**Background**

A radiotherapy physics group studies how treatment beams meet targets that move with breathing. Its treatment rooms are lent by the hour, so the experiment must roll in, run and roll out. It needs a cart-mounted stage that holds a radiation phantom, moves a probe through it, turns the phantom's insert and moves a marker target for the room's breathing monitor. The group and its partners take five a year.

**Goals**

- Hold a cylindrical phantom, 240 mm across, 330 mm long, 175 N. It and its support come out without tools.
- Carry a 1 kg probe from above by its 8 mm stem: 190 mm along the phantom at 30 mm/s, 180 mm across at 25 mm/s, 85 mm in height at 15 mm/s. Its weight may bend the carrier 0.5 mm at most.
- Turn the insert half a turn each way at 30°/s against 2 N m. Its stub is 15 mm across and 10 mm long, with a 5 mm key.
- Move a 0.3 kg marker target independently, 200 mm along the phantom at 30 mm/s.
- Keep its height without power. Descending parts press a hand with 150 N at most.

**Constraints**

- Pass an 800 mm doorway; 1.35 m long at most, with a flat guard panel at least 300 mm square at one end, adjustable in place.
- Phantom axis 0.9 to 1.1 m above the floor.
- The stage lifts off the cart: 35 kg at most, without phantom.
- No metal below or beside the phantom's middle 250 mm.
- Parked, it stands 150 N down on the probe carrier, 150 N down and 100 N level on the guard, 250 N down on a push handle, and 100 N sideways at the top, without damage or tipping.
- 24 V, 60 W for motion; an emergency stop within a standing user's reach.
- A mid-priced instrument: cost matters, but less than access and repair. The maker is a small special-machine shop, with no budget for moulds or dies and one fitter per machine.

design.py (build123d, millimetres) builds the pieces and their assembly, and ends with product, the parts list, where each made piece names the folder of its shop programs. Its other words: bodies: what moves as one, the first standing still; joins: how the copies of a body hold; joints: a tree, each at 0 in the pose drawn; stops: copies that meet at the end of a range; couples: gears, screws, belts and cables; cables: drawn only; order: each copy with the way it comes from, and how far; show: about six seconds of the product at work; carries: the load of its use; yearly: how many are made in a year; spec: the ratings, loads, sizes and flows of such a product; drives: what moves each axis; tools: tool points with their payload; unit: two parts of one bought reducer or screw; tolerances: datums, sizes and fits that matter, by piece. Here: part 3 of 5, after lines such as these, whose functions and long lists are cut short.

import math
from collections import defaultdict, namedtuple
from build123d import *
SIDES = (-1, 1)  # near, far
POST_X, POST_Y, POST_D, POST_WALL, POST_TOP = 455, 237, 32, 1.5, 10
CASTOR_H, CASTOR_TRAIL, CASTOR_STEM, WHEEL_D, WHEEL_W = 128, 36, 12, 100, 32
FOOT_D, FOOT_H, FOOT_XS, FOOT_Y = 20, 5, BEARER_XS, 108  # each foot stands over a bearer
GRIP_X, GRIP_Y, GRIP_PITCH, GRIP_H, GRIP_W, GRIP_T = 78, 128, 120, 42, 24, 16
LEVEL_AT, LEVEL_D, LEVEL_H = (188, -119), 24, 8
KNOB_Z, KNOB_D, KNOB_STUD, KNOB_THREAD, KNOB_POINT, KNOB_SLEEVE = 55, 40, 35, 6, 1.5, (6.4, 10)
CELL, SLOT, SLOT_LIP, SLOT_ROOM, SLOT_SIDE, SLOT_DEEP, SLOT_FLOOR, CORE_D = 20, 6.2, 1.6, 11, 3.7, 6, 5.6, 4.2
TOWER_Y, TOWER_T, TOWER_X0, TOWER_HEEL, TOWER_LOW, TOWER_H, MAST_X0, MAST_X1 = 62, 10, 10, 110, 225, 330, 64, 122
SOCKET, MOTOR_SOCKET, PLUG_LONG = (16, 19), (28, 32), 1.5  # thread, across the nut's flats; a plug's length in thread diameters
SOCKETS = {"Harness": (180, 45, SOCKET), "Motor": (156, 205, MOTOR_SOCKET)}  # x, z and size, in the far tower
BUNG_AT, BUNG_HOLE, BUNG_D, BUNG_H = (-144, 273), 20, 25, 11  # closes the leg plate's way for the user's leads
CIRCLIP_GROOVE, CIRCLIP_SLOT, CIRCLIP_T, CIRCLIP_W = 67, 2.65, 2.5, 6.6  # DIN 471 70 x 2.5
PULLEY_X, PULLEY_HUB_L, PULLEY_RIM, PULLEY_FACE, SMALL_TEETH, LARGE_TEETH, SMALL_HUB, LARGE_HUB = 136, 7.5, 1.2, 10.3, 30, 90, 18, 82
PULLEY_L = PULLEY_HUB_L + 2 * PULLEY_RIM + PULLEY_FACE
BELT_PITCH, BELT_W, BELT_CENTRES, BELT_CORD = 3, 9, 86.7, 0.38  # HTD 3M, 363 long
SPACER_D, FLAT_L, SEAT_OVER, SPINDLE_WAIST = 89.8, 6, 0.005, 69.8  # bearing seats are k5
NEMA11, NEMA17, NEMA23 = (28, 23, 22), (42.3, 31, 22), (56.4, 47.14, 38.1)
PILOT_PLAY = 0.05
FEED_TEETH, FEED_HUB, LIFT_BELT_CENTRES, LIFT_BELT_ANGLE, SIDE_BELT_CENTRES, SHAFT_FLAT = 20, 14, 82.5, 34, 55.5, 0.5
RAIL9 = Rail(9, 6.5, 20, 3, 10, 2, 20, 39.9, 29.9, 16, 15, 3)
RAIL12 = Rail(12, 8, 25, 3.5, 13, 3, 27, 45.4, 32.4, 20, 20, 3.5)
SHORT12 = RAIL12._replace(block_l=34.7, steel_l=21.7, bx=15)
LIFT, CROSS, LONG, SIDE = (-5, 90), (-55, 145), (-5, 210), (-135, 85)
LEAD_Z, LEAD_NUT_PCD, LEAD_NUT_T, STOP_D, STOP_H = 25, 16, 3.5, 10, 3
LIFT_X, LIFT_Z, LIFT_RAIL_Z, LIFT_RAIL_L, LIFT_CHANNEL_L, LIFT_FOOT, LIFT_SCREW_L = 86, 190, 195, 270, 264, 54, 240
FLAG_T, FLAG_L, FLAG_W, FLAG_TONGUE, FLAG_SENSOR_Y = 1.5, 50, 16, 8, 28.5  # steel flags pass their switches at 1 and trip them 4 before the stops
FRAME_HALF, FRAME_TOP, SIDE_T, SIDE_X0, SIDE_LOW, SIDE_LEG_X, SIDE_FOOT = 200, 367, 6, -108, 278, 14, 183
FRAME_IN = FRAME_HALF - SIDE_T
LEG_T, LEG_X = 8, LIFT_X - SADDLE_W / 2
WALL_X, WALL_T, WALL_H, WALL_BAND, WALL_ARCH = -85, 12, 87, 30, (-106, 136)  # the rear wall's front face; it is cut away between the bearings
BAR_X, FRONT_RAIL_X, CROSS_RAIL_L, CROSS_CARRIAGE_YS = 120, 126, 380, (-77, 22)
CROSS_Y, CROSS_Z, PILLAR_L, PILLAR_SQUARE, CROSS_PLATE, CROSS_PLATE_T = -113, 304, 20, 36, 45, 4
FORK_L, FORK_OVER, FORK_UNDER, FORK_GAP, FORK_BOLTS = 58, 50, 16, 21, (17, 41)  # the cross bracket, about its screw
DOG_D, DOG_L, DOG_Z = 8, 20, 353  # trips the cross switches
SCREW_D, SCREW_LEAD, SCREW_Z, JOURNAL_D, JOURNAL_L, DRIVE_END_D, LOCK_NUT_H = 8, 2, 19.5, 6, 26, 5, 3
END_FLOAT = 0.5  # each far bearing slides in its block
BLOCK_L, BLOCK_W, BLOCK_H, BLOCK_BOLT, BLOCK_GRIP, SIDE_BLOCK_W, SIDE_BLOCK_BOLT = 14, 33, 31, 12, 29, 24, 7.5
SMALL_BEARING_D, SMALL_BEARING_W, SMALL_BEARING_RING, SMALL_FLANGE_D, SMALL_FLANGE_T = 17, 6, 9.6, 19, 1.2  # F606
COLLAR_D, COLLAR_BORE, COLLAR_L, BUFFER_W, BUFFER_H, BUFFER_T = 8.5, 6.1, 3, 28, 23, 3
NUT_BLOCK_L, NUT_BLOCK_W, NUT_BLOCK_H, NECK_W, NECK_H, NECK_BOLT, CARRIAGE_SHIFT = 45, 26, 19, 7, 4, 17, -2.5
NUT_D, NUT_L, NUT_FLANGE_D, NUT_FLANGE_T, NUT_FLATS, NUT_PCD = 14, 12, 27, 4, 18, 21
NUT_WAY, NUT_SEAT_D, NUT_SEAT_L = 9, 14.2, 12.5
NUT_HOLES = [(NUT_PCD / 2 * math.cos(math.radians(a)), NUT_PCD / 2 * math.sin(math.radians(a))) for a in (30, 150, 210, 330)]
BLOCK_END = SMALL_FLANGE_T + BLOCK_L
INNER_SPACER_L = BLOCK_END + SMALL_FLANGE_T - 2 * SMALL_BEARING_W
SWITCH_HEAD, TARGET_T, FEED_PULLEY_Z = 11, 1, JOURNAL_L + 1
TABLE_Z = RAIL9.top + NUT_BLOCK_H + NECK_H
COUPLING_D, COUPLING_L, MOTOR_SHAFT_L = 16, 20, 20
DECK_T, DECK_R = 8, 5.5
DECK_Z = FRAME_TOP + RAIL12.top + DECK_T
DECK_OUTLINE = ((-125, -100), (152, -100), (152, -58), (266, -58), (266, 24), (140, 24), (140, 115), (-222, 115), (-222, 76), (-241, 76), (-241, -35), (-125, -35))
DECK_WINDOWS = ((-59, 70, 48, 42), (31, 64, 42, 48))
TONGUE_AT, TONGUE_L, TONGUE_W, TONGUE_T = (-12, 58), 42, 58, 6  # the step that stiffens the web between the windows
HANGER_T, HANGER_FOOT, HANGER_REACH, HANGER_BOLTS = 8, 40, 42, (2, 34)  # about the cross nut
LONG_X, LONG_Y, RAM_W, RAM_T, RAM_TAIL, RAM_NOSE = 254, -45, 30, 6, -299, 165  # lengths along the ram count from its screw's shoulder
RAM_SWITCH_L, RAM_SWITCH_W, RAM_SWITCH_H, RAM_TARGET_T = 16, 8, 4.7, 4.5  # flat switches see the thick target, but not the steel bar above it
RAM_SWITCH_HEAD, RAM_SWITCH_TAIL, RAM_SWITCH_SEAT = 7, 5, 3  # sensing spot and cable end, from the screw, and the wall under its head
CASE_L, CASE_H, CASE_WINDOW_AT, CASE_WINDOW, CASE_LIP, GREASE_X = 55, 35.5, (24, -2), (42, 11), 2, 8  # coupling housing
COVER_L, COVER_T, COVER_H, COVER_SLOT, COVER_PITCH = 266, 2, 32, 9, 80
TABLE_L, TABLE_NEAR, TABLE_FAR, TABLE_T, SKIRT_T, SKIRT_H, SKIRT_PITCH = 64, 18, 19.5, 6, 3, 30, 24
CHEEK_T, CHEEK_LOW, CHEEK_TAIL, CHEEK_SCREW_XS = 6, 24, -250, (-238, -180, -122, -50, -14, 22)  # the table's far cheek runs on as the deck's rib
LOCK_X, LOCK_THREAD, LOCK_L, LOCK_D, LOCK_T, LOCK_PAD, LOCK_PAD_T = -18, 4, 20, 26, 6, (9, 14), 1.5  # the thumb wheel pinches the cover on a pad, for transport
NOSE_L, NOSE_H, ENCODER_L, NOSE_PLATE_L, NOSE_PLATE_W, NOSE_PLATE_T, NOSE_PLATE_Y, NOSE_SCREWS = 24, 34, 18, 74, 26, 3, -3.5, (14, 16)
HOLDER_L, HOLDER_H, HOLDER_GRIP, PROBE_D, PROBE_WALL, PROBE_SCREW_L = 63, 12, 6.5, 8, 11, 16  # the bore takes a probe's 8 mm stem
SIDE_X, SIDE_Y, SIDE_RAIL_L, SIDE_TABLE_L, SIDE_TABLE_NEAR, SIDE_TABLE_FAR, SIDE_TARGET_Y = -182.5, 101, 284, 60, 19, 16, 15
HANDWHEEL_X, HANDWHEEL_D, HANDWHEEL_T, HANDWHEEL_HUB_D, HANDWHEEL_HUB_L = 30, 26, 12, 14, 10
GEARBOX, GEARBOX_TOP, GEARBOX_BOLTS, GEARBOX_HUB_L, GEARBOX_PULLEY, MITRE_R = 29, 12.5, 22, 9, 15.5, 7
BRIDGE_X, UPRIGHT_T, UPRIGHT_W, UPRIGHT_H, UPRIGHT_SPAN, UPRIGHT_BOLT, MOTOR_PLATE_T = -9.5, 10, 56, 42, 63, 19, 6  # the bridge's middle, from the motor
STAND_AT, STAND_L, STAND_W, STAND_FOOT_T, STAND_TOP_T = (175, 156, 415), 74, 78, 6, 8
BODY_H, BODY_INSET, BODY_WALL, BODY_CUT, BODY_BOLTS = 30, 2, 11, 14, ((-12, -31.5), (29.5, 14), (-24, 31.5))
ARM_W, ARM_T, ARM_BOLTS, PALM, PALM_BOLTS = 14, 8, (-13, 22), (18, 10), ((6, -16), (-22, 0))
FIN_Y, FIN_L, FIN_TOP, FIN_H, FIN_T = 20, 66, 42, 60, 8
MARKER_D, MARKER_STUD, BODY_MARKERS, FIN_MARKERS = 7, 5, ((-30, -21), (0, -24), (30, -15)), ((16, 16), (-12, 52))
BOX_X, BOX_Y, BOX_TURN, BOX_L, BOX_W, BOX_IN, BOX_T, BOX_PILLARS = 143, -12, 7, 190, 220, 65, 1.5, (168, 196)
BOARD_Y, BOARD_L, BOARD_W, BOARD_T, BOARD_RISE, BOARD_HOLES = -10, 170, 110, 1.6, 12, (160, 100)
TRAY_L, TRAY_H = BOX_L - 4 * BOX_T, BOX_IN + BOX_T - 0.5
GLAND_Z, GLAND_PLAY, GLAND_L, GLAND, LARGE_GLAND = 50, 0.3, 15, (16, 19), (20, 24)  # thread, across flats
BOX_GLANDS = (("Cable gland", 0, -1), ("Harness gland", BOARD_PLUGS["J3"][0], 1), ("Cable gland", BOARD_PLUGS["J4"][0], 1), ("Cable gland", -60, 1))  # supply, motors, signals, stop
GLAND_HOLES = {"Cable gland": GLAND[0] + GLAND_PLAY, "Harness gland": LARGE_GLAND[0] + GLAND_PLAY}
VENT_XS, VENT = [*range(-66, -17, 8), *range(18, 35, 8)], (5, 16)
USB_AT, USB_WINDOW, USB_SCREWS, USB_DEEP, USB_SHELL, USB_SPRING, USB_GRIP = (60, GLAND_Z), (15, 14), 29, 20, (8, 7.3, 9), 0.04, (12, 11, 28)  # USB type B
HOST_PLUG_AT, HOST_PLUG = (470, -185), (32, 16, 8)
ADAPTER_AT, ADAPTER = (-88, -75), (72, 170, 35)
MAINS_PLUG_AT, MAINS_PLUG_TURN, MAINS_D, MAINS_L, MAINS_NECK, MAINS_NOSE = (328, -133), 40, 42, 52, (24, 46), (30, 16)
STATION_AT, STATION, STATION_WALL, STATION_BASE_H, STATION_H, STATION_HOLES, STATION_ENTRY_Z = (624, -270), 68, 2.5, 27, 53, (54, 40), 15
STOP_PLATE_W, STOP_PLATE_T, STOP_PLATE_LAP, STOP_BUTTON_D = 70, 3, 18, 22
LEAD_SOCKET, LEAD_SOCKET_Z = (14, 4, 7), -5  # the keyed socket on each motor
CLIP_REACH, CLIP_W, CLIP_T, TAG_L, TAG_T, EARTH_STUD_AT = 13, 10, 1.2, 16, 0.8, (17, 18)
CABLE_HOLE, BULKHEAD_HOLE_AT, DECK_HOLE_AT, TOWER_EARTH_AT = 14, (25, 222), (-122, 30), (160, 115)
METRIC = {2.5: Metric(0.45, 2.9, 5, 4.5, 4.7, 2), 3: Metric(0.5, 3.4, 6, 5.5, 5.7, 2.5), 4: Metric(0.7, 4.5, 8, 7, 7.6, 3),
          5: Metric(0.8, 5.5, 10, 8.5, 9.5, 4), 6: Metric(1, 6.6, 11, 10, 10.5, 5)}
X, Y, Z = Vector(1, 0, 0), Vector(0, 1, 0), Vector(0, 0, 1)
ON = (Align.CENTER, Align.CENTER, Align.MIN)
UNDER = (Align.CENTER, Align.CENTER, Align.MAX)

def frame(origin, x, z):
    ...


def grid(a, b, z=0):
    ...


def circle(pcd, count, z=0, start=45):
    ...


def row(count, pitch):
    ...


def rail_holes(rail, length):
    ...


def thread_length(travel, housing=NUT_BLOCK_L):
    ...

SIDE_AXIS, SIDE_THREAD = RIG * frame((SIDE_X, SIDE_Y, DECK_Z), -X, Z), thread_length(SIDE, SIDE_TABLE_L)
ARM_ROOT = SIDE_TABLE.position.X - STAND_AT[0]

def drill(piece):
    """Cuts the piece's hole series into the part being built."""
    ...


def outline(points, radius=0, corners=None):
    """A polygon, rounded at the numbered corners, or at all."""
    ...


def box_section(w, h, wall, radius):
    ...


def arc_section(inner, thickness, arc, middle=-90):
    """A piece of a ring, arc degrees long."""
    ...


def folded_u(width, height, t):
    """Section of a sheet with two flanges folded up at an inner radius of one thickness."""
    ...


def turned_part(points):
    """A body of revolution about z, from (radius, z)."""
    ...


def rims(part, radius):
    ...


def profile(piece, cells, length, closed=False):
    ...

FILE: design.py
def make_rear_wall():
    near, far = WALL_ARCH
    with BuildPart() as part:
        with BuildSketch(Plane.YZ):
            Rectangle(2 * FRAME_IN, WALL_H, align=(Align.CENTER, Align.MAX))
            with Locations((near, -WALL_BAND)):
                RectangleRounded(far - near, WALL_H, 10, align=(Align.MIN, Align.MAX), mode=Mode.SUBTRACT)
        extrude(amount=-WALL_T)
        drill("Rear wall")
    return part.part


def make_cross_bracket():
    with BuildPart() as part:
        with Locations((-FORK_OVER, 0)):
            Box(FORK_OVER + FORK_UNDER, 2 * SCREW_Z, FORK_L, align=(Align.MIN, Align.CENTER, Align.MIN))
        with Locations((0, 0, BLOCK_L)):  # its two cheeks shield the lock nuts and the screw's turning end
            Box(4 * FORK_OVER, FORK_GAP, FORK_L, align=ON, mode=Mode.SUBTRACT)
        Hole(SMALL_BEARING_D / 2)  # H7 for F606 bearings
        chamfer(ShapeList(rims(part, SMALL_BEARING_D / 2)).sort_by(Axis.Z)[0], 0.3)
        drill("Cross bracket")
    return part.part


def make_rail_bar():
    with BuildPart() as part:
        Box(CELL, 2 * FRAME_HALF, CELL, align=(Align.MIN, Align.CENTER, Align.MAX))
        drill("Rail bar")
    return part.part


def make_side_bar():
    return profile("Side bar", 1, BAR_X - WALL_X)


def make_front_beam():
    return profile("Front beam", 1, 2 * FRAME_HALF)


def make_cross_motor_plate():
    with BuildPart() as part:
        with BuildSketch():
            RectangleRounded(CROSS_PLATE, CROSS_PLATE, 4)
            Circle(NEMA11[2] / 2 + PILOT_PLAY, mode=Mode.SUBTRACT)  # NEMA 11 pilot
        extrude(amount=CROSS_PLATE_T)
        drill("Cross motor plate")
    return part.part


# ---------------------------------------------------------------- Deck and level slides

def make_deck():
    with BuildPart() as part:
        with BuildSketch():
            add(outline(DECK_OUTLINE, DECK_R))
            for x, y, length, width in DECK_WINDOWS:
                with Locations((x, y)):
                    RectangleRounded(length, width, DECK_R, mode=Mode.SUBTRACT)
            with Locations(DECK_HOLE_AT):  # way for the cables of the side slide's switches
                Circle(CABLE_HOLE / 2, mode=Mode.SUBTRACT)
        extrude(amount=-DECK_T)
        drill("Deck")
    return part.part


def make_deck_tongue():
    with BuildPart() as part:
        with BuildSketch():
            RectangleRounded(TONGUE_L, TONGUE_W, 2)
        extrude(amount=TONGUE_T)
        drill("Deck tongue")
    return part.part


def make_nut_hanger():
    top, foot, half = DECK_Z - DECK_T - CROSS_Z, NUT_BLOCK_W / 2, HANGER_FOOT / 2
    with BuildPart() as part:
        with BuildSketch(Plane.YZ):
            add(outline([(-half, -foot), (half, -foot), (half, 22), (HANGER_REACH, top - 22), (HANGER_REACH, top), (-half, top)], 8, (2,)))
        extrude(amount=HANGER_T)
        drill("Nut hanger")
    return part.part


def make_switch_dog():
    with BuildPart() as part:
        Cylinder(DOG_D / 2, DOG_L, align=UNDER)
        drill("Switch dog")
    return part.part


def bearing_block(piece, width, rise, bore):
    """A block whose bore lies rise above its foot."""
    with BuildPart() as part:
        with Locations((0, -rise)):
            Box(width, rise + BLOCK_H - SCREW_Z, BLOCK_L, align=(Align.CENTER, Align.MIN, Align.MIN))
        Hole(bore / 2)  # for F606 bearings
        chamfer(rims(part, bore / 2), 0.3)
        drill(piece)
    return part.part


def make_bearing_block():
    return bearing_block("Bearing block", BLOCK_W, SCREW_Z, SMALL_BEARING_D)  # H7


def make_side_block():
    with BuildPart() as part:
        with BuildSketch():
            Circle(SIDE_BLOCK_W / 2)
            Rectangle(SIDE_BLOCK_W, SCREW_Z, align=(Align.CENTER, Align.MAX))
        extrude(amount=BLOCK_L)
        Hole(SMALL_BEARING_D / 2)  # H7 for F606 bearings
        chamfer(rims(part, SMALL_BEARING_D / 2), 0.3)
        drill("Side block")
    return part.part


def make_side_buffer():
    return make_ring(SMALL_FLANGE_D + 0.5, SIDE_BLOCK_W + 1.5, BUFFER_T)


def make_buffer():
    with BuildPart() as part:
        with BuildSketch():
            RectangleRounded(BUFFER_W, BUFFER_H, 3)
            Circle(SMALL_FLANGE_D / 2 + 0.25, mode=Mode.SUBTRACT)
        extrude(amount=BUFFER_T)
    return part.part


def journal_ring(length):
    with BuildPart() as part:
        Cylinder(COLLAR_D / 2, length, align=ON)
        Hole(COLLAR_BORE / 2)
    return part.part


def make_collar():
    return journal_ring(COLLAR_L)


def make_inner_spacer():
    return journal_ring(INNER_SPACER_L)


def make_nut_block():
    with BuildPart() as part:
        with Locations((0, 0, RAIL9.top)):
            Box(NUT_BLOCK_L, NUT_BLOCK_W, NUT_BLOCK_H, align=ON)
            Box(NUT_BLOCK_L, NECK_W, NUT_BLOCK_H + NECK_H, align=ON)
        with Locations(frame((NUT_BLOCK_L / 2, 0, SCREW_Z), Y, X)):
            CounterBoreHole(NUT_WAY / 2, NUT_SEAT_D / 2, NUT_SEAT_L)  # the nut floats until its screws are tightened
        drill("Nut block")
    return part.part


def make_coupling_housing():
    with BuildPart() as part:
        Box(CASE_L, BLOCK_W, CASE_H, align=(Align.MIN, Align.CENTER, Align.MIN))
        with Locations(frame((CASE_L, 0, SCREW_Z), Y, X)):
            CounterBoreHole(SMALL_FLANGE_D / 2 + PILOT_PLAY, NEMA11[2] / 2 + PILOT_PLAY, CASE_L - CASE_LIP)  # centres the NEMA 11 pilot on the bearing's flange
        with BuildSketch(Plane.XY.offset(CASE_H)):  # window for the coupling's screws
            with Locations(CASE_WINDOW_AT):
                SlotOverall(*CASE_WINDOW)
        extrude(amount=SCREW_Z - CASE_H, mode=Mode.SUBTRACT)
        drill("Coupling housing")
    return part.part


def make_ram_bar():
    with BuildPart() as part:
        with Locations((RAM_TAIL, 0)):
            Box(RAM_NOSE - RAM_TAIL, RAM_W, RAM_T, align=(Align.MIN, Align.CENTER, Align.MAX))
        drill("Ram bar")
    return part.part


def make_slide_cover():
    t, inner = COVER_T, RAM_W / 2
    with BuildPart() as part:
        with BuildSketch(Plane.YZ) as section:
            add(outline([(inner, -RAM_T), (inner + t, -RAM_T), (inner + t, COVER_H), (COVER_SLOT / 2, COVER_H), (COVER_SLOT / 2, COVER_H - t), (inner, COVER_H - t)], 2 * t, (2,)))
            fillet(section.vertices().sort_by_distance((inner, COVER_H - t, 0))[0], t)
        extrude(amount=COVER_L / 2, both=True)
        drill("Slide cover")
    return part.part


def make_long_table():
    with BuildPart() as part:
        with Locations((0, -TABLE_NEAR)):
            Box(TABLE_L, TABLE_NEAR + TABLE_FAR, TABLE_T, align=(Align.CENTER, Align.MIN, Align.MIN))
        drill("Long table")
    return part.part


def make_table_cheek():
    half, top = TABLE_L / 2, RAIL9.top + RAM_T + TABLE_Z + TABLE_T
    with BuildPart() as part:
        with BuildSketch(Plane.XZ):
            add(outline([(CHEEK_TAIL, 0), (half, 0), (half, top), (-half, top), (-half, CHEEK_LOW), (CHEEK_TAIL, CHEEK_LOW)], 12, (4, 5)))
        extrude(amount=CHEEK_T, dir=Y)
        drill("Table cheek")
    return part.part

def make_side_table():
    with BuildPart() as part:
        with Locations((0, -SIDE_TABLE_FAR, RAIL9.top)):
            Box(SIDE_TABLE_L, SIDE_TABLE_NEAR + SIDE_TABLE_FAR, NUT_BLOCK_H, align=(Align.CENTER, Align.MIN, Align.MIN))
        with Locations(frame((SIDE_TABLE_L / 2, 0, SCREW_Z), Y, X)):
            CounterBoreHole(NUT_WAY / 2, NUT_SEAT_D / 2, NUT_SEAT_L)  # the nut floats until its screws are tightened
        drill("Side table")
    return part.part


def make_lock_pad():
    with BuildPart() as part:
        Box(*LOCK_PAD, LOCK_PAD_T, align=ON)
    return part.part


def make_table_skirt():
    with BuildPart() as part:
        with BuildSketch():
            RectangleRounded(TABLE_L, SKIRT_H, 1.5, align=(Align.CENTER, Align.MAX))
        extrude(amount=SKIRT_T)
        drill("Table skirt")
    return part.part


def make_switch_target():
    with BuildPart() as part:
        Box(FLAG_TONGUE, FLAG_TONGUE, TARGET_T, align=ON)
    return part.part


def make_ram_target():
    with BuildPart() as part:
        Box(FLAG_TONGUE, FLAG_TONGUE, RAM_TARGET_T, align=ON)
    return part.part


def make_handwheel():
    with BuildPart() as part:
        Cylinder(HANDWHEEL_HUB_D / 2, HANDWHEEL_HUB_L, align=ON)
        with Locations((0, 0, HANDWHEEL_HUB_L)):
            Cylinder(HANDWHEEL_D / 2, HANDWHEEL_T, align=ON)
        chamfer(rims(part, HANDWHEEL_D / 2), 1)
        Hole(DRIVE_END_D / 2)
        drill("Handwheel")
    return part.part


def make_probe_holder():
    with BuildPart() as part:
        Box(HOLDER_L, BLOCK_W, HOLDER_H, align=(Align.MIN, Align.CENTER, Align.MAX))
        fillet(part.edges().filter_by(Axis.Z), 2)
        drill("Probe holder")
    return part.part


def make_nose_block():
    with BuildPart() as part:
        Box(NOSE_L, BLOCK_W, NOSE_H, align=ON)
        fillet(part.edges().filter_by(Axis.Z), 2)
        drill("Nose block")
    return part.part


def make_nose_plate():
    front, half = NOSE_L / 2 - 1, NOSE_PLATE_W / 2
    with BuildPart() as part:
        with BuildSketch() as plan:
            add(outline([(front - NOSE_PLATE_L, -half), (front, -half), (front, half), (front - NOSE_PLATE_L, half)], 7, (0, 3)))
            fillet(plan.vertices().group_by(Axis.X)[-1], 1.5)
        extrude(amount=NOSE_PLATE_T)
        drill("Nose plate")
    return part.part


def make_motor_upright():
    with BuildPart() as part:
        Box(UPRIGHT_T, UPRIGHT_W, UPRIGHT_H, align=ON)
        drill("Motor upright")
    return part.part


def make_bridge_plate():
    with BuildPart() as part:
        with Locations((BRIDGE_X, 0)):
            Box(UPRIGHT_SPAN + UPRIGHT_T, UPRIGHT_W, MOTOR_PLATE_T, align=ON)
        Hole(NEMA11[2] / 2 + PILOT_PLAY)  # NEMA 11 pilot
        drill("Bridge plate")
    return part.part


# ---------------------------------------------------------------- Marker stand

def make_stand_arm():
    root, near, rear = ARM_ROOT - SIDE_TABLE_L / 2, -STAND_W / 2, -STAND_L / 2
    step = rear + BODY_CUT
    with BuildPart() as part:
        with BuildSketch():
            add(outline([(root, near), (step, near), (step, near + ARM_W), (PALM[0], near + ARM_W), PALM, (rear + 2, PALM[1]), (rear + 2, near + ARM_W), (root, near + ARM_W)], 4.5, (2, 3, 4, 5, 6)))
        extrude(amount=-ARM_T)
        drill("Stand arm")
    return part.part


def stand_plate(piece, thickness):
    with BuildPart() as part:
        with BuildSketch():
            RectangleRounded(STAND_L, STAND_W, 1.5)
        extrude(amount=thickness)
        drill(piece)
    return part.part


def make_stand_foot():
    return stand_plate("Stand foot", STAND_FOOT_T)


def make_stand_top():
    return stand_plate("Stand top", STAND_TOP_T)


def make_marker_block():
    x, y = STAND_L / 2 - BODY_INSET, STAND_W / 2 - BODY_INSET
    u, v, short = x - BODY_WALL, y - BODY_WALL, BODY_CUT + 1 - x
    with BuildPart() as part:
        with BuildSketch():  # open at the back, where the arm comes in
            add(outline([(short, -y), (x, -y), (x, y), (-x, y), (-x, v), (u, v), (u, -v), (short, -v)], 6.5, (5, 6)))
        extrude(amount=-BODY_H)
        drill("Marker block")
    return part.part


def make_stand_upright():
    with BuildPart() as part:
        with BuildSketch(Plane.XZ):
            add(outline([(-FIN_L / 2, 0), (FIN_L / 2, 0), (FIN_L / 2, FIN_H / 3), (FIN_TOP - FIN_L / 2, FIN_H), (-FIN_L / 2, FIN_H)], 3, (2, 3, 4)))
        extrude(amount=FIN_T / 2, both=True)
        drill("Stand upright")
    return part.part


# ---------------------------------------------------------------- Control box

def make_box_tray():
    with BuildPart() as part:
        with BuildSketch(Plane.YZ):
            add(folded_u(BOX_W, TRAY_H, BOX_T))
        extrude(amount=TRAY_L / 2, both=True)
        with BuildSketch(Plane.XZ):  # near wall: vents and USB socket
            with Locations(*[(x, GLAND_Z) for x in VENT_XS]):
                RectangleRounded(*VENT, 2)
            with Locations(USB_AT):
                RectangleRounded(*USB_WINDOW, 2)
        extrude(amount=BOX_W, mode=Mode.SUBTRACT)
        for piece, x, s in BOX_GLANDS:
            with Locations(frame((x, s * BOX_W / 2, GLAND_Z), X, Y * s)):
                Hole(GLAND_HOLES[piece] / 2, 2 * BOX_T)
        drill("Box tray")
    return part.part


def make_box_lid():
    with BuildPart() as part:
        with BuildSketch(Plane((0, 0, 0), x_dir=X, z_dir=Y)):
            add(folded_u(BOX_L, BOX_IN + 2 * BOX_T, BOX_T))
        extrude(amount=BOX_W / 2, both=True)
        drill("Box lid")
    return part.part


def make_controller_board():
    with BuildPart() as part:
        Box(BOARD_L, BOARD_W, BOARD_T, align=ON)
        with GridLocations(BOARD_HOLES[0] / 2, BOARD_HOLES[1], 3, 2):
            Hole(1.6)
    return part.part


# ---------------------------------------------------------------- Bought parts, to their catalogue sizes

def make_screw(name):
    d, length = (float(v) for v in name.rpartition("M")[2].split("x"))
    size, kind = METRIC[d], name.split()[0]
    top, key = {"Cap": (d, size.key), "Button": (0.55 * d, 0.62 * d), "Set": (0, d / 2)}[kind]
    with BuildPart() as part:
        Cylinder(d / 2, length, align=UNDER)
        chamfer(part.edges().sort_by(Axis.Z)[0], 0.12 * d)
        if kind == "Cap":
            Cylinder(size.cap / 2, top, align=ON)
        if kind == "Button":
            add(turned_part([(0, 0), (size.button / 2, 0), (size.button / 2, 0.15 * top), (0.45 * size.button, 0.5 * top), (0.24 * size.button, top), (0, top)]))
        with BuildSketch(Plane.XY.offset(top)):
            RegularPolygon(key / 2, 6, major_radius=False)
        extrude(amount=-0.4 * d, mode=Mode.SUBTRACT)
    return part.part


def make_hexagon(d, flats, height):
    with BuildPart() as part:
        with BuildSketch():
            RegularPolygon(flats / 2, 6, major_radius=False)
            Circle(d / 2, mode=Mode.SUBTRACT)
        extrude(amount=height)
    return part.part


def make_ring(bore, outside, height):
    with BuildPart() as part:
        Cylinder(outside / 2, height, align=ON)
        Hole(bore / 2)
    return part.part


def make_flange_nut():
    with BuildPart() as part:
        add([make_ring(5, 11.8, 1), make_hexagon(5, 8, 5)])
    return part.part


def make_dowel(d, length):
    with BuildPart() as part:
        Cylinder(d / 2, length, align=ON)
        chamfer(rims(part, d / 2), d / 10)
    return part.part


def make_hammer_nut():
    with BuildPart() as part:
        Box(5.8, 10, 3.1, align=UNDER)
        chamfer(part.edges().filter_by(Axis.X).group_by(Axis.Z)[0], 1.2)
        Box(5.8, 5.8, 1.3, align=ON)
        Hole(2.5)
    return part.part


def make_profile_cap():
    with BuildPart() as part:
        with BuildSketch():
            RectangleRounded(CELL - 0.2, CELL, 1)
        extrude(amount=3)
        Cylinder(CORE_D / 2 + 0.15, 5, align=UNDER)
    return part.part


def make_post_cap():
    bore = POST_D / 2 - POST_WALL
    ribs = [(bore - inset, -z - dz) for z in (3, 6, 9) for inset, dz in ((1.2, 0), (-0.25, 0), (-0.25, 1), (1.2, 1))]  # as moulded, over the bore
    return turned_part([(0, 5), (bore - 2, 5), (POST_D / 2, 3), (POST_D / 2, 0), (bore - 1.2, 0), *ribs, (bore - 1.2, -12), (bore - 3, -12), (bore - 3, 1), (0, 1)])


def make_rubber_foot(d=FOOT_D, height=FOOT_H):
    return turned_part([(0, 0), (d / 2, 0), (0.42 * d, -height), (0, -height)])


def make_castor_head():
    r = CASTOR_STEM / 2
    return turned_part([(0, 25), (r - 1, 25), (r, 24), (r, 0), (23, 0), (25, -2), (25, -5), (r, -5), (r, -7.9), (8.5, -7.9), (8.5, -9.9), (0, -9.9)])


def make_castor_fork():
    axle = WHEEL_D / 2 - CASTOR_H
    with BuildPart() as part:
        with BuildSketch(Plane.XY.offset(-5.2)):
            Circle(25)
            Rectangle(35, 41)
            Circle(CASTOR_STEM / 2 + 0.1, mode=Mode.SUBTRACT)
        extrude(amount=-2.5)
        for s in SIDES:
            with BuildSketch(Plane.XZ.offset(s * 19.25)):
                add(outline([(-17.5, -5.2), (CASTOR_TRAIL - 6, axle - 10), (CASTOR_TRAIL + 14, axle - 10), (17.5, -5.2)], 6, (1, 2)))
            extrude(amount=1.25, both=True)
        with BuildSketch(Plane.XZ):  # brake pedal
            with Locations((CASTOR_TRAIL, axle)):
                add(arc_section(WHEEL_D / 2 + 2, 2.5, 66, 90))
            with Locations((80, axle + 46)):
                Rectangle(36, 3)
        extrude(amount=18, both=True)
        with Locations(frame((CASTOR_TRAIL, 0, axle), X, Y)):
            Cylinder(4, 46)
    return part.part


def make_castor_wheel():
    with BuildPart() as part:
        with Locations(frame((CASTOR_TRAIL, 0, WHEEL_D / 2 - CASTOR_H), X, Y)):
            Cylinder(WHEEL_D / 2, WHEEL_W)
            fillet(part.edges().filter_by(GeomType.CIRCLE), 6)
            Cylinder(37, WHEEL_W, mode=Mode.SUBTRACT)
            Cylinder(37, WHEEL_W / 2)
            Cylinder(9, 35.6)
            Cylinder(4.1, 36, mode=Mode.SUBTRACT)
    return part.part


def make_bridge_handle():
    out, inside = (GRIP_PITCH + GRIP_T) / 2 + 2, (GRIP_PITCH - GRIP_T) / 2
    with BuildPart() as part:
        with BuildSketch(Plane.XZ):
            add(outline([(-out, 0), (out, 0), (out - 4, GRIP_H), (4 - out, GRIP_H)], 22, (2, 3)))
            add(outline([(-inside, 0), (inside, 0), (inside - 2, GRIP_H - 12), (2 - inside, GRIP_H - 12)], 13, (2, 3)), mode=Mode.SUBTRACT)
        extrude(amount=GRIP_W / 2, both=True)
        fillet([e for e in part.edges() if abs(e.center().Y) > GRIP_W / 2 - 0.1 and e.center().Z > 1], 4.5)
        with GridLocations(GRIP_PITCH, 0, 2, 1):
            Cylinder(2.5, 12, align=ON, mode=Mode.SUBTRACT)
    return part.part


def make_level():
    return turned_part([(0, 0), (LEVEL_D / 2, 0), (LEVEL_D / 2, LEVEL_H - 1), (LEVEL_D / 2 - 1, LEVEL_H), (7, LEVEL_H), (7, 2), (0, 2)])


def make_level_vial():
    return turned_part([(0, 2), (7, 2), (7, LEVEL_H - 1), (0, LEVEL_H - 0.5)])


def make_knob_stud():
    r = KNOB_THREAD / 2
    return turned_part([(0, 0), (KNOB_POINT / 2, 0), (r, r - KNOB_POINT / 2), (r, KNOB_STUD), (6, KNOB_STUD), (6, KNOB_STUD + 20), (0, KNOB_STUD + 20)])


def make_knob_grip():
    with BuildPart() as part:
        with Locations((0, 0, KNOB_STUD + 12)):
            Cylinder(KNOB_D / 2, 14, align=ON)
        fillet(rims(part, KNOB_D / 2), 3)
        with PolarLocations(KNOB_D / 2 + 4.5, 8):  # finger flutes
            Cylinder(6, 2 * KNOB_STUD, align=ON, mode=Mode.SUBTRACT)
        Cylinder(6, KNOB_STUD + 20, align=ON, mode=Mode.SUBTRACT)
        with Locations((0, 0, KNOB_STUD + 23)):
            Cylinder(10, 3, align=ON, mode=Mode.SUBTRACT)
    return part.part


def make_knob_cap():
    return turned_part([(r, KNOB_STUD + z) for r, z in ((0, 23), (10, 23), (10, 26.5), (8, 27.5), (0, 28))])


def make_thumb_screw(length, d, height):
    r, rim, top = LOCK_THREAD / 2, d / 2, length + height
    return turned_part([(0, 0), (r - 0.5, 0), (r, 0.5), (r, length), (rim - 0.8, length), (rim, length + 0.8), (rim, top - 0.8), (rim - 0.8, top), (r, top), (r, top - 1), (0, top - 1)])


def make_marker():
    with BuildPart() as part:
        Cylinder(MARKER_D / 2, MARKER_D / 2 + 1, align=ON)
        fillet(part.edges().sort_by(Axis.Z)[-1], MARKER_D / 2 - 0.5)
        Cylinder(1.5, MARKER_STUD, align=UNDER)
    return part.part


def make_hole_plug():
    bore = BUNG_HOLE / 2
    ribs = [(bore - inset, -z - dz) for z in (2, 5) for inset, dz in ((1, 0), (-0.2, 0), (-0.2, 1), (1, 1))]  # as moulded, over the bore
    with BuildPart() as part:
        Cylinder(BUNG_D / 2, BUNG_H, align=ON)
        fillet(part.edges().sort_by(Axis.Z)[-1], BUNG_H - 2)
        add(turned_part([(0, 0), (bore - 1, 0), *ribs, (bore - 1, -LEG_T), (0, -LEG_T)]))
        Cylinder(bore - 3, 2 * LEG_T, mode=Mode.SUBTRACT)
    return part.part


def rail_section(rail, play=0):
    w, waist, h = rail.w / 2 + play, 0.41 * rail.w + play, rail.h
    side = [(w, -play), (w, 0.45 * h), (waist, 0.58 * h), (waist, 0.68 * h), (w, 0.8 * h), (w, h + play)]
    return outline(side + [(-y, z) for y, z in side[::-1]])


def make_rail(rail, length):
    with BuildPart() as part:
        with BuildSketch(Plane.YZ):
            add(rail_section(rail))
        extrude(amount=length / 2, both=True)
        with Locations(*[(x, 0, rail.h) for x in rail_holes(rail, length)]):
            CounterBoreHole(1.75, 3, rail.h - rail.seat)
    return part.part


def make_carriage(rail):
    with BuildPart() as part:
        with Locations((0, 0, rail.gap)):
            Box(rail.steel_l, rail.block_w, rail.top - rail.gap, align=ON)
            Box(rail.block_l, rail.block_w - 0.6, rail.top - rail.gap - 0.4, align=ON)  # end caps with wipers
        with BuildSketch(Plane.YZ):
            add(rail_section(rail, 0.05))
        extrude(amount=rail.block_l, both=True, mode=Mode.SUBTRACT)
        with Locations(*grid(rail.bx, rail.by, rail.top)):
            Hole(1.5, rail.thread)
    return part.part


def make_feed_screw(length, end, flat=False, far_bearing=True, wheel=False):
    """The fixed bearings begin at z = 0; the thread lies below them. A pulley and a handwheel each have a flat."""
    r, j, e = SCREW_D / 2, JOURNAL_D / 2, DRIVE_END_D / 2
    tight, free, span, far = j + SEAT_OVER / 2, j - SEAT_OVER, BLOCK_END + SMALL_FLANGE_T, END_FLOAT + COLLAR_L - length  # k5 and g6
    tip = [(0, -length - 7), (j - 0.5, -length - 7), (tight, -length - 6.5), (tight, far), (r, far)] if far_bearing else [(0, -length), (r - 1, -length), (r, 1 - length)]
    with BuildPart() as part:
        add(turned_part([*tip, (r, -COLLAR_L), (free, -COLLAR_L), (free, span), (j, span + 1), (j, JOURNAL_L), (e, JOURNAL_L), (e, end - 0.5), (e - 0.5, end), (0, end)]))
        if wheel:
            with Locations((0, 0, -length)):
                Cylinder(e, HANDWHEEL_X + HANDWHEEL_HUB_L + HANDWHEEL_T, align=UNDER)
            chamfer(part.edges().sort_by(Axis.Z)[0], 0.5)
        for z in [FEED_PULLEY_Z + PULLEY_HUB_L / 2] * flat + [-length - HANDWHEEL_X - HANDWHEEL_HUB_L / 2] * wheel:
            with Locations((DRIVE_END_D - SHAFT_FLAT, 0, z)):
                Box(DRIVE_END_D, DRIVE_END_D, FLAT_L, mode=Mode.SUBTRACT)
    return part.part


def make_flanged_nut():
    with BuildPart() as part:
        with BuildSketch():
            Circle(NUT_FLANGE_D / 2)
            Rectangle(NUT_FLANGE_D, NUT_FLATS, mode=Mode.INTERSECT)
            with Locations(*NUT_HOLES):
                Circle(1.7, mode=Mode.SUBTRACT)
        extrude(amount=NUT_FLANGE_T)
        Cylinder(NUT_D / 2, NUT_L, align=UNDER)
        Hole(SCREW_D / 2 + 0.05)
    return part.part


def make_lead_nut():
    with BuildPart() as part:
        add(turned_part([(4.05, -10), (5.1, -10), (5.1, 0), (11, 0), (11, LEAD_NUT_T), (5.1, LEAD_NUT_T), (5.1, 5), (4.05, 5)]))
        with Locations(*circle(LEAD_NUT_PCD, 4)):
            Hole(1.75)
    return part.part


def make_screw_bearing_outer_ring():
    bore, r, flange = SMALL_BEARING_RING / 2 + 0.05, SMALL_BEARING_D / 2, SMALL_FLANGE_D / 2
    return turned_part([(bore, 0), (flange, 0), (flange, SMALL_FLANGE_T), (r, SMALL_FLANGE_T), (r, SMALL_BEARING_W), (bore, SMALL_BEARING_W)])


def make_circlip():
    with BuildPart() as part:
        with BuildSketch():
            add(arc_section(CIRCLIP_GROOVE / 2, CIRCLIP_W, 345))
        extrude(amount=CIRCLIP_T)
    return part.part


def make_coupling():  # its two clamp screws are left off
    with BuildPart() as part:
        Cylinder(COUPLING_D / 2, COUPLING_L)
        Hole(DRIVE_END_D / 2)
        for s in SIDES:
            with Locations((s * 5, 0, s * 1.5)):  # flexure slits
                Box(COUPLING_D, COUPLING_D, 0.6, mode=Mode.SUBTRACT)
            with Locations((COUPLING_D / 2, 0, s * 7.5)):  # clamp slits
                Box(COUPLING_D, 0.8, 5, mode=Mode.SUBTRACT)
    return part.part


def make_stepper(size, length, shaft, thread, encoder=0):
    """The flange's face lies on z = 0, the body below it."""
    side, square, pilot = size
    with BuildPart() as part:
        Box(side, side, length + encoder, align=UNDER)
        chamfer(part.edges().filter_by(Axis.Z), side / 14)
        for z in (0.18 * length, 0.8 * length, *([length] if encoder else [])):  # seams of the end caps
            with BuildSketch(Plane.XY.offset(-z)):
                Rectangle(side + 2, side + 2)
                RectangleRounded(side - 1, side - 1, side / 7, mode=Mode.SUBTRACT)
            extrude(amount=0.6, mode=Mode.SUBTRACT)
        Cylinder(pilot / 2, 1.6, align=ON)
        with Locations((0, side / 2, LEAD_SOCKET_Z)):
            Box(*LEAD_SOCKET, align=(Align.CENTER, Align.MIN, Align.CENTER))
        Cylinder(shaft / 2 + 0.05, 2 * (length - 4), mode=Mode.SUBTRACT)
        if thread:
            with Locations(*grid(square, square)):
                Hole(thread / 2, 4.5)
        else:
            with Locations(*grid(square, square)):
                Hole(2.55)
            with Locations(*grid(side, side, -5)):
                Box(19, 19, length, align=UNDER, mode=Mode.SUBTRACT)
    return part.part


def make_cross_motor():
    with BuildPart() as part:
        add(make_stepper(NEMA11, 51, DRIVE_END_D, 2.5))
        with Locations((0, 0, -51)):  # encoder cap
            Cylinder(9, 12, align=UNDER)
    return part.part


def make_motor_shaft(d, inside, length, flat=0):
    with BuildPart() as part:
        add(turned_part([(0, -inside), (d / 2, -inside), (d / 2, length - 0.5), (d / 2 - 0.5, length), (0, length)]))
        if flat:
            with Locations((d - 0.5, 0, length)):
                Box(d, d, flat, align=UNDER, mode=Mode.SUBTRACT)
    return part.part


def pulley_radius(teeth):
    return teeth * BELT_PITCH / (2 * math.pi) - BELT_CORD


def make_pulley(teeth, bore, hub, screw):
    r = pulley_radius(teeth)
    with BuildPart() as part:
        Cylinder(hub / 2, PULLEY_HUB_L, align=ON)
        with Locations((0, 0, PULLEY_HUB_L), (0, 0, PULLEY_L - PULLEY_RIM)):
            Cylinder(r + 2.3, PULLEY_RIM, align=ON)
        with BuildSketch(Plane.XY.offset(PULLEY_HUB_L + PULLEY_RIM)):
            Circle(r)
            with PolarLocations(r - 0.3, teeth):
                Circle(0.95, mode=Mode.SUBTRACT)
        extrude(amount=PULLEY_FACE)
        Hole(bore / 2)
        with Locations(frame((0, 0, PULLEY_HUB_L / 2), Y, X)):
            Cylinder(screw / 2, hub, align=ON, mode=Mode.SUBTRACT)
    return part.part


def make_toothed_belt(teeth, other_teeth, centres):  # its teeth are left off
    lean = math.degrees(math.asin((pulley_radius(teeth) - pulley_radius(other_teeth)) / centres))
    with BuildPart() as part:
        with BuildSketch():
            for rise, mode in ((1.2, Mode.ADD), (0, Mode.SUBTRACT)):
                with BuildLine():
                    a = CenterArc((0, 0), pulley_radius(teeth) + rise, -lean, 180 + 2 * lean)
                    b = CenterArc((0, -centres), pulley_radius(other_teeth) + rise, 180 + lean, 180 - 2 * lean)
                    Line(a @ 1, b @ 0)
                    Line(b @ 1, a @ 0)
                make_face(mode=mode)
        extrude(amount=BELT_W)
    return part.part


def mitre_gear(neck):  # its teeth are left off
    return [(0, 4.3), (4, 4.3), (MITRE_R, MITRE_R + 0.3), (MITRE_R, MITRE_R + 1.4), (neck, MITRE_R + 1.4)]


def make_gearbox_case():
    with BuildPart() as part:
        with Locations((0, 0, -SCREW_Z)):
            Box(GEARBOX, GEARBOX, SCREW_Z + GEARBOX_TOP, align=ON)
        chamfer(part.edges().filter_by(Axis.Z), 1)
        Box(*[2 * MITRE_R + 3] * 3, mode=Mode.SUBTRACT)
        Cylinder(4.05, GEARBOX, align=ON, mode=Mode.SUBTRACT)
        with Locations(frame((0, 0, 0), Y, -X)):
            Cylinder(DRIVE_END_D / 2 + 0.05, GEARBOX, align=ON, mode=Mode.SUBTRACT)
        with Locations(*grid(GEARBOX_BOLTS, GEARBOX_BOLTS, -SCREW_Z)):
            Cylinder(1.5, 10, align=ON, mode=Mode.SUBTRACT)
    return part.part


def make_gearbox_input():
    foot, top, bore = GEARBOX_TOP + 0.1, GEARBOX_TOP + GEARBOX_HUB_L, DRIVE_END_D / 2
    with BuildPart() as part:
        add(turned_part([*mitre_gear(4), (4, foot), (FEED_HUB / 2, foot), (FEED_HUB / 2, top), (bore + 0.5, top), (bore, top - 0.5), (bore, MITRE_R), (0, MITRE_R)]))
        with Locations(frame((0, 0, top - GEARBOX_HUB_L / 2), Y, X)):
            Cylinder(1.5, FEED_HUB, align=ON, mode=Mode.SUBTRACT)
    return part.part


def make_gearbox_output():
    r, end = DRIVE_END_D / 2, GEARBOX_PULLEY + PULLEY_L
    with BuildPart() as part:
        add(turned_part([*mitre_gear(r), (r, end - 0.5), (r - 0.5, end), (0, end)]))
        with Locations((DRIVE_END_D - SHAFT_FLAT, 0, GEARBOX_PULLEY + PULLEY_HUB_L / 2)):
            Box(DRIVE_END_D, DRIVE_END_D, FLAT_L, mode=Mode.SUBTRACT)
    return part.part


def make_proximity_switch():
    with BuildPart() as part:
        with Locations((3.5, 0)):
            Box(23, 8, 8, align=ON)
        with Locations((0, 0, 8)):
            CounterBoreHole(1.6, 3, 3)
    return part.part


def make_ram_switch():
    with BuildPart() as part:
        with Locations((RAM_SWITCH_L / 2 - RAM_SWITCH_TAIL, 0)):
            Box(RAM_SWITCH_L, RAM_SWITCH_W, RAM_SWITCH_H, align=ON)
        with Locations((0, 0, RAM_SWITCH_H)):
            CounterBoreHole(1.6, METRIC[3].sink / 2, RAM_SWITCH_H - RAM_SWITCH_SEAT)
    return part.part


def make_junction_box(size, screw, holes):
    with BuildPart() as part:
        Box(*size, align=ON)
        fillet(part.edges().filter_by(Axis.Z), 3)
        chamfer(part.edges().group_by(Axis.Z)[-1], 0.8)
        with Locations(*[(x, y, size[2]) for x, y in holes]):
            CounterBoreHole(METRIC[screw].clear / 2, METRIC[screw].sink / 2, 4)
    return part.part


def make_socket(d):
    r = d / 2
    return turned_part([(0, -TOWER_T - 6), (r, -TOWER_T - 6), (r, 0), (r + 2.5, 0), (r + 2.5, 2), (r, 2), (r, 9), (0, 9)])


def make_socket_nut(d, flats):
    with BuildPart() as part:
        with Locations((0, 0, -TOWER_T - 3)):
            add(make_hexagon(d, flats, 3))
    return part.part


def make_plug(d):
    r = d / 2
    return turned_part([(0, 9), (r, 9), (r, 3), (r + 2, 3), (r + 2, 14), (r, 15), (0.75 * r, PLUG_LONG * d), (0, PLUG_LONG * d)])


def make_stop_station_base():
    with BuildPart() as part:
        with BuildSketch():
            RectangleRounded(STATION, STATION, 5)
        extrude(amount=STATION_WALL)
        extrude(box_section(STATION, STATION, STATION_WALL, 5), STATION_BASE_H)
        with Locations(*grid(*STATION_HOLES)):
            Hole(METRIC[4].clear / 2)
        with Locations(frame((-STATION / 2, 0, STATION_ENTRY_Z), Y, -X)):
            Hole((LARGE_GLAND[0] + GLAND_PLAY) / 2, 2 * STATION_WALL)
    return part.part


def make_stop_station_lid():
    with BuildPart() as part:
        with BuildSketch(Plane.XY.offset(STATION_H)):
            RectangleRounded(STATION, STATION, 5)
        extrude(amount=-STATION_WALL)
        with BuildSketch(Plane.XY.offset(STATION_H)):
            add(box_section(STATION, STATION, STATION_WALL, 5))
        extrude(amount=STATION_BASE_H - STATION_H)
        fillet(part.edges().group_by(Axis.Z)[-1], 2)
        Hole(STOP_BUTTON_D / 2 + 0.1)
        with Locations(*grid(STATION - 13, STATION - 13, STATION_H)):  # sunk lid screws
            Hole(3, 1.5)
    return part.part


def make_stop_button_body():
    r, block = STOP_BUTTON_D / 2, 8 - STATION_H
    side = [(0, block), (r, block), (r, -9), (14.5, -9), (14.5, -STATION_WALL), (r, -STATION_WALL), (r, 0), (14.75, 0), (14.75, 11), (10, 11), (10, 5), (12, 5), (12, 2), (0, 2)]
    return turned_part([(x, STATION_H + z) for x, z in side])


def make_stop_button_head():
    return turned_part([(r, STATION_H + z) for r, z in ((0, 2), (12, 2), (12, 5), (10, 5), (10, 20), (20, 24), (20, 34), (14, 39), (0, 39))])


def make_usb_socket():
    with BuildPart() as part:
        with BuildSketch():
            SlotCenterToCenter(USB_SCREWS, 9)
        extrude(amount=-7)
        Box(USB_WINDOW[0] + 4, USB_WINDOW[1] + 3, USB_DEEP, align=UNDER)
        Box(USB_SHELL[0] - USB_SPRING, *USB_SHELL[1:], align=UNDER, mode=Mode.SUBTRACT)  # its side springs grip the plug's shell
        with GridLocations(USB_SCREWS, 0, 2, 1):
            Hole(1.5, 6)
    return part.part


def make_usb_plug():
    with BuildPart() as part:
        Box(*USB_GRIP, align=ON)
        fillet(part.edges().filter_by(Axis.Z), 2)
        Box(*USB_SHELL, align=UNDER)
    return part.part


def make_usb_host_plug():
    with BuildPart() as part:
        Box(*HOST_PLUG, align=(Align.MIN, Align.CENTER, Align.MIN))
        fillet(part.edges().filter_by(Axis.X), 2)
        with Locations((HOST_PLUG[0] + 6, 0, HOST_PLUG[2] / 2)):  # USB type A
            Box(12, 12, 4.5)
    return part.part


def make_cable_gland(d, flats, cable_d):
    r, cap, bore = d / 2, flats / 2, cable_d / 2 + 0.05
    with BuildPart() as part:
        add(turned_part([(bore, -GLAND_L), (r, -GLAND_L), (r, 6), (cap, 6), (cap, 16), (cap - 3, 21), (bore, 21)]))
        add(make_hexagon(d, flats, 4))
    return part.part


def make_cable_clip(d):
    with BuildPart() as part:
        with BuildSketch(Plane.YZ):
            with Locations((-CLIP_W / 2, 0)):
                Rectangle(CLIP_REACH + CLIP_W / 2, 2 * CLIP_T, align=Align.MIN)
            with Locations((CLIP_REACH, d / 2 + CLIP_T)):
                Circle(d / 2 + CLIP_T)
                Circle(d / 2, mode=Mode.SUBTRACT)
        extrude(amount=CLIP_W / 2, both=True)
        Hole(2.2)
    return part.part


def make_ring_terminal():
    with BuildPart() as part:
        with BuildSketch():
            Circle(4)
            Rectangle(TAG_L / 2, 4, align=(Align.MIN, Align.CENTER))
            Circle(2.15, mode=Mode.SUBTRACT)
        extrude(amount=TAG_T)
        with Locations(frame((TAG_L, 0, 2.2), Y, X)):
            Cylinder(2, 9, align=UNDER)
    return part.part


def make_mains_plug():
    neck_d, neck_l = MAINS_NECK
    with BuildPart() as part:
        Box(MAINS_L, MAINS_D, MAINS_D)
        chamfer(part.edges().filter_by(Axis.X), 9)
        chamfer(part.faces().sort_by(Axis.X)[0].edges(), 4)
        with Locations(frame((0, 0, 0), X, Y)):
            Cylinder(neck_d / 2, neck_l, align=ON)
        with Locations((0, neck_l - 9)):  # cord clamp
            Box(neck_d + 16, 12, 14)
        with Locations(*[(x, neck_l - 9, 7) for x in row(2, neck_d + 8)], *[(x, 0, MAINS_D / 2) for x in row(2, 28)]):  # its screws, and the shell's
            Cylinder(3.2, 2.5, align=ON)
        with Locations(frame((MAINS_L / 2, 0, 0), Y, X)):
            Hole(MAINS_NOSE[0] / 2, MAINS_L - 6)
    return part.part


def make_mains_plug_insert():
    d, length = MAINS_NOSE
    with BuildPart() as part:
        with BuildSketch(Plane.YZ.offset(MAINS_L / 2)):
            Circle(d / 2)
        extrude(amount=length, both=True)
        with BuildSketch(Plane.YZ.offset(MAINS_L / 2 + length)):  # JIS C 8303 blades and earth pin
            with Locations(*[(y, 4) for y in row(2, 12.7)]):
                Rectangle(1.5, 6.3)
            with Locations((0, -7.9)):
                Circle(2.4)
        extrude(amount=17)
    return part.part


def make_power_adapter():
    with BuildPart() as part:
        Box(*ADAPTER, align=ON)
        fillet(part.edges().filter_by(Axis.Z), 8)
        chamfer(part.edges().group_by(Axis.Z)[-1], 2)
        with Locations((0, ADAPTER[1] / 2, ADAPTER[2] / 2)):  # IEC 60320 C14 inlet
            Box(24, 30, 16, mode=Mode.SUBTRACT)
    return part.part


# ---------------------------------------------------------------- Bill of materials

def thread(d, start, end, male=False, pitch=None):
    return {"male": male, "d": d, "pitch": pitch or METRIC[d].pitch, "from": list(start), "to": list(end)}


def along_z(d, start, end, male=False, pitch=None):
    return [thread(d, (0, 0, start), (0, 0, end), male, pitch)]


def tapped(d, points, depth):
    return [thread(d, p, (p[0], p[1], p[2] - depth)) for p in points]


def unit(name, material, finish, grams, threads=None, **more):
    return {"bought": name, "material": material, "finish": finish, "grams": grams, **({"threads": threads} if threads else {}), **more}


def connector(name, sold_as, finish, socket_grams, plug_grams):
    d = SOCKETS[name][2][0]
    return {f"{name} socket": unit(sold_as, "brass", "chrome", socket_grams, along_z(d, -TOWER_T - 6, 0, True, 0.75) + along_z(d, 2, 9, True, 0.75)),
            f"{name} plug": unit(sold_as, "PA6", finish, plug_grams, along_z(d, 3, 9, pitch=0.75))}


def feed_threads(length, plain=END_FLOAT + COLLAR_L):
    return along_z(SCREW_D, -COLLAR_L, plain - length, True, SCREW_LEAD) + along_z(JOURNAL_D, JOURNAL_L - 8.5, JOURNAL_L, True, 0.75)


def hub_thread(z):
    return [thread(3, (DRIVE_END_D / 2, 0, z), (FEED_HUB / 2, 0, z))]


MADE = {
    ("mild steel S235", "#5f7fb0 paint"): (
        "Trolley post", "Long edge tube", "End edge tube", "Shelf bearer", "Push handle", "Castor plug", "Stop bracket", "Ballast plate",),
    ("birch plywood", "#dcdcd6 paint"): (
        "Shelf",),
    ("acrylic", "clear"): (
        "Base plate", "Keel pad", "Cradle shell", "Cradle hoop", "Edge strip", "Rear rib", "Front rib", "Rear support", "Front support",
        "Grip roll", "Cradle stop", "Centre pin", "Belt hood", "Hood cheek",),
    ("acrylic", "#d8d8d2 plastic"): (
        "Drive disc", "Face disc",),
    ("acrylic", "#1c1f1c plastic"): (
        "Flat panel",),
    ("rubber CR", "black rubber"): (
        "Rear liner", "Front liner", "Buffer", "Side buffer",),
    ("aluminium 6063-T6", "aluminium"): (
        "Portal post", "Portal top", "Side bar", "Front beam",),
    ("aluminium 6063-T6", "black anodised"): (
        "Lift channel",),
    ("aluminium 6061-T6", "aluminium"): (
        "Corner bracket", "Post strap", "Bulkhead", "Tower wall", "Far tower wall", "Spindle", "Spindle housing", "Bearing spacer",
        "Disc motor plate", "Lift motor plate", "Motor upright", "Bridge plate", "Leg plate", "Side plate", "Rear wall", "Rail bar", "Cross bracket",
        "Stand arm", "Stand foot", "Stand top", "Stand upright", "Deck", "Deck tongue", "Nut hanger", "Long table", "Nose plate", "Handwheel", "Panel frame",),
    ("aluminium 6061-T6", "black anodised"): (
        "Saddle", "Thrust block", "Cross motor plate", "Bearing block", "Side block", "Nut block", "Table cheek",
        "Coupling housing", "Side table", "Probe holder", "Nose block", "Panel clamp", "Clamp cap",),
    ("aluminium 5052-H32", "aluminium"): (
        "Slide cover",),
    ("aluminium 5052-H32", "#f4f3ea paint"): (
        "Tower hatch",),
    ("aluminium 5052-H32", "#aaa9a0 paint"): (
        "Box tray", "Box lid",),
    ("stainless steel 303", "stainless steel"): (
        "Knob seat", "Collar", "Inner spacer", "Stop post",),
    ("stainless steel 304", "grey steel"): (
        "Nut plate",),
    ("steel DC01", "blackened steel"): (
        "Sensor flag", "Table skirt", "Saddle cover", "Switch target",),
    ("mild steel S235", "blackened steel"): (
        "Ram bar", "Switch dog", "Ram target",),
    ("brass C260", "brass"): (
        "Lock pad",),
    ("acetal (POM)", "black plastic"): (
        "Marker block",),
    ("acetal (POM)", "#dedbc8 plastic"): (
        "Rib guide",),
    ("FR4", "green plastic"): (
        "Controller board",),
}

CASTOR = "swivel castor, stem or bolt hole 100 x 32, M12 x 25, brake, 80 kg"
GUIDE12 = "profile rail and carriage miniature 12, long, cut to length, 3.72 kN"
LIFT_GUIDE = "profile rail and carriage miniature 12, standard, cut to length, 2.84 kN"
GUIDE9 = "profile rail and carriage miniature 9, long, cut to length, 2.55 kN"
SPINDLE_BEARING = "thin section ball bearing 6814ZZ, 70 x 90 x 10, radial, 12 kN"
SCREW_BEARING = "flanged ball bearing F606ZZ, 6 x 17 x 6, 2.26 kN, static 0.84 kN"
BALL_SCREW = "ball screw and nut 8 x 2, ends machined to order, 1.3 kN"
LEAD_SCREW = "lead screw and brass nut Tr8 x 2, end machined to order"
LIFT_MOTOR = "NEMA stepper motor 17, 42 x 48, D shaft 5, 0.55 N m, 1.2 A"
SIDE_MOTOR = "NEMA stepper motor 11, 28 x 51, D shaft 5, 0.12 N m, 0.7 A"
BEVEL_BOX = "miniature right-angle bevel gearbox 1:1, bored input 5, output shaft 5, 0.5 N m"
MAINS_PLUG = "metal-clad angle mains plug JIS C 8303, 125 V 15 A, with cord clamp"
DISC_MOTOR = "NEMA stepper motor 23, 56 x 56, D shaft 6.35, 1.2 N m, 1.4 A"
CROSS_MOTOR = "NEMA stepper motor 11, 28 x 51, round shaft 5, 0.12 N m, 0.7 A, with encoder"
LONG_MOTOR = "NEMA stepper motor 11, 28 x 51, round shaft 5, 0.12 N m, 0.7 A, with encoder"
KNOB = "fluted knob 40 with cap, M6 x 35 stud with cone point"
STOP_BUTTON = "latching mushroom emergency stop in a 68 x 68 box, one NC contact, 24 V 6 A"
M16_GLAND = "cable gland M16 x 1.5, long thread, for 4 to 8 mm, with lock nut"
M20_GLAND = "cable gland M20 x 1.5, long thread, for 7 to 13 mm, with lock nut"
EARTH_WIRE = "green and yellow plastic"
BOUGHT = {
    "Castor head": unit(CASTOR, "zinc steel", "zinc steel", 82, along_z(CASTOR_STEM, 0, 25, True, 1.75)),
    "Castor fork": unit(CASTOR, "zinc steel", "zinc steel", 218),
    "Castor wheel": unit(CASTOR, "rubber", "grey", 230),
    "Post cap": unit("ribbed tube end plug, for round tube 32 x 1.5", "TPE", "#8d979c plastic", 5),
    "Profile cap": unit("end cap with ribbed peg, for profile 20 x 20, slot 6", "TPE", "black plastic", 1.5),
    "Rubber foot": {"bought": "FOOT 20x5", "finish": "clear"},
    "Base sleeve": unit("spacer sleeve 5.3 x 8 x 10", "mild steel", "zinc steel", 2.2),
    "Large washer": unit("large washer ISO 7093 M5, 5.3 x 15 x 1", "stainless steel 304", "stainless steel", 1.2),
    "Rear knob sleeve": unit("spacer sleeve 6.4 x 10 x 3.5", "stainless steel 303", "stainless steel", 1.3),
    "Front knob sleeve": unit("spacer sleeve 6.4 x 10 x 5.5", "stainless steel 303", "stainless steel", 2),
    "Bridge handle": unit("bridge handle 120, two M5 inserts", "PA6-GF30", "#e0301a plastic", 60, tapped(5, [(x, 0, 12) for x in row(2, GRIP_PITCH)], 12)),
    "Level": unit("circular spirit level 24 x 8", "aluminium", "stainless steel", 7),
    "Level vial": unit("circular spirit level 24 x 8", "acrylic", "#55584a plastic", 1),
    "Knob stud": unit(KNOB, "stainless steel 303", "stainless steel", 24, along_z(KNOB_THREAD, 0, KNOB_STUD, True)),
    "Knob grip": unit(KNOB, "PA6", "black plastic", 15),
    "Knob cap": unit(KNOB, "PA6", "#f0501e plastic", 1.5),
    "Thumb wheel": unit("thumb screw M4 x 20, flat head 26", "aluminium", "aluminium", 10, along_z(LOCK_THREAD, 0, LOCK_L, True)),
    "Probe screw": unit("knurled thumb screw M4 x 16, head 10", "stainless steel 303", "stainless steel", 3.5, along_z(LOCK_THREAD, 0, PROBE_SCREW_L, True)),
    "Marker": unit("retro-reflective dome marker 7 with M3 stud", "PA6", "#e8e8e2 plastic", 0.2, along_z(3, 0, -MARKER_STUD, True)),
    "Hole plug": unit("ribbed hole plug 20 mm, domed head 25", "TPE", "#d9d2b4 plastic", 4),
    "Lift rail": unit(LIFT_GUIDE, "bearing steel", "blackened steel", 175),
    "Lift carriage": unit(LIFT_GUIDE, "bearing steel", "blackened steel", 34, tapped(3, grid(SHORT12.bx, SHORT12.by, SHORT12.top), SHORT12.thread)),
    "Cross rail": unit(GUIDE12, "bearing steel", "ground steel", 247),

    "Carriage 12": unit(GUIDE12, "bearing steel", "ground steel", 54, tapped(3, grid(RAIL12.bx, RAIL12.by, RAIL12.top), RAIL12.thread)),
    "Long rail": unit(GUIDE9, "bearing steel", "blackened steel", 114),
    "Side rail": unit(GUIDE9, "bearing steel", "blackened steel", 108),
    "Carriage 9": unit(GUIDE9, "bearing steel", "ground steel", 26, tapped(3, grid(RAIL9.bx, RAIL9.by, RAIL9.top), RAIL9.thread)),
    "Cross ball screw": unit(BALL_SCREW, "bearing steel", "bright steel", 112, feed_threads(thread_length(CROSS))),
    "Long ball screw": unit(BALL_SCREW, "bearing steel", "bright steel", 110, feed_threads(thread_length(LONG))),
    "Ball nut": unit(BALL_SCREW, "bearing steel", "grey steel", 19, along_z(SCREW_D, -NUT_L, NUT_FLANGE_T, pitch=SCREW_LEAD)),
    "Side ball screw": unit(BALL_SCREW, "bearing steel", "blackened steel", 125, feed_threads(SIDE_THREAD)),
    "Screw bearing outer ring": unit(SCREW_BEARING, "bearing steel", "ground steel", 4.8),
    "Screw bearing inner ring": unit(SCREW_BEARING, "bearing steel", "ground steel", 1.7),
    "Spindle bearing outer ring": unit(SPINDLE_BEARING, "bearing steel", "ground steel", 85),
    "Spindle bearing inner ring": unit(SPINDLE_BEARING, "bearing steel", "ground steel", 50),
    "Circlip": unit("shaft circlip DIN 471 70 x 2.5, groove 67 x 2.65", "spring steel", "blackened steel", 22, flexible=True),
    "Coupling": unit("flexible slit coupling 16 x 20, bores 5, clamp hubs, 0.5 N m", "aluminium", "aluminium", 9),
    "Lift motor": unit(LIFT_MOTOR, "laminated steel", "black paint", 345, tapped(3, grid(NEMA17[1], NEMA17[1]), 4.5)),
    "Lift motor shaft": unit(LIFT_MOTOR, "stainless steel 303", "ground steel", 10),
    "Lift screw": unit(LEAD_SCREW, "stainless steel 304", "rolled steel", 88, feed_threads(LIFT_SCREW_L, 0)),
    "Lead nut": unit(LEAD_SCREW, "brass", "brass", 14, along_z(SCREW_D, -10, 5, pitch=SCREW_LEAD)),
    "Side motor": unit(SIDE_MOTOR, "laminated steel", "black paint", 180, tapped(2.5, grid(NEMA11[1], NEMA11[1]), 4.5)),
    "Side motor shaft": unit(SIDE_MOTOR, "stainless steel 303", "ground steel", 10),
    "Gearbox case": unit(BEVEL_BOX, "aluminium", "aluminium", 58, tapped(3, grid(GEARBOX_BOLTS, GEARBOX_BOLTS, 10 - SCREW_Z), 10)),
    "Gearbox input": unit(BEVEL_BOX, "steel C45", "ground steel", 13, hub_thread(GEARBOX_TOP + GEARBOX_HUB_L / 2)),
    "Gearbox output": unit(BEVEL_BOX, "steel C45", "ground steel", 8),
    "Feed pulley": unit("timing pulley HTD 3M, 20 teeth, 9 mm belt, bore 5", "aluminium 6061", "aluminium", 11, hub_thread(PULLEY_HUB_L / 2)),
    "Lift belt": unit("timing belt HTD 3M, 9 wide, endless, 225 long, 75 teeth", "rubber", "black rubber", 4.4, flexible=True),
    "Side belt": unit("timing belt HTD 3M, 9 wide, endless, 171 long, 57 teeth", "rubber", "black rubber", 3.3, flexible=True),
    "Disc motor": unit(DISC_MOTOR, "laminated steel", "black paint", 680),
    "Disc motor shaft": unit(DISC_MOTOR, "stainless steel 303", "ground steel", 18),
    "Cross motor": unit(CROSS_MOTOR, "laminated steel", "black paint", 200, tapped(2.5, grid(NEMA11[1], NEMA11[1]), 4.5)),
    "Cross motor shaft": unit(CROSS_MOTOR, "stainless steel 303", "ground steel", 10),
    "Long motor": unit(LONG_MOTOR, "laminated steel", "black paint", 205, tapped(2.5, grid(NEMA11[1], NEMA11[1]), 4.5)),
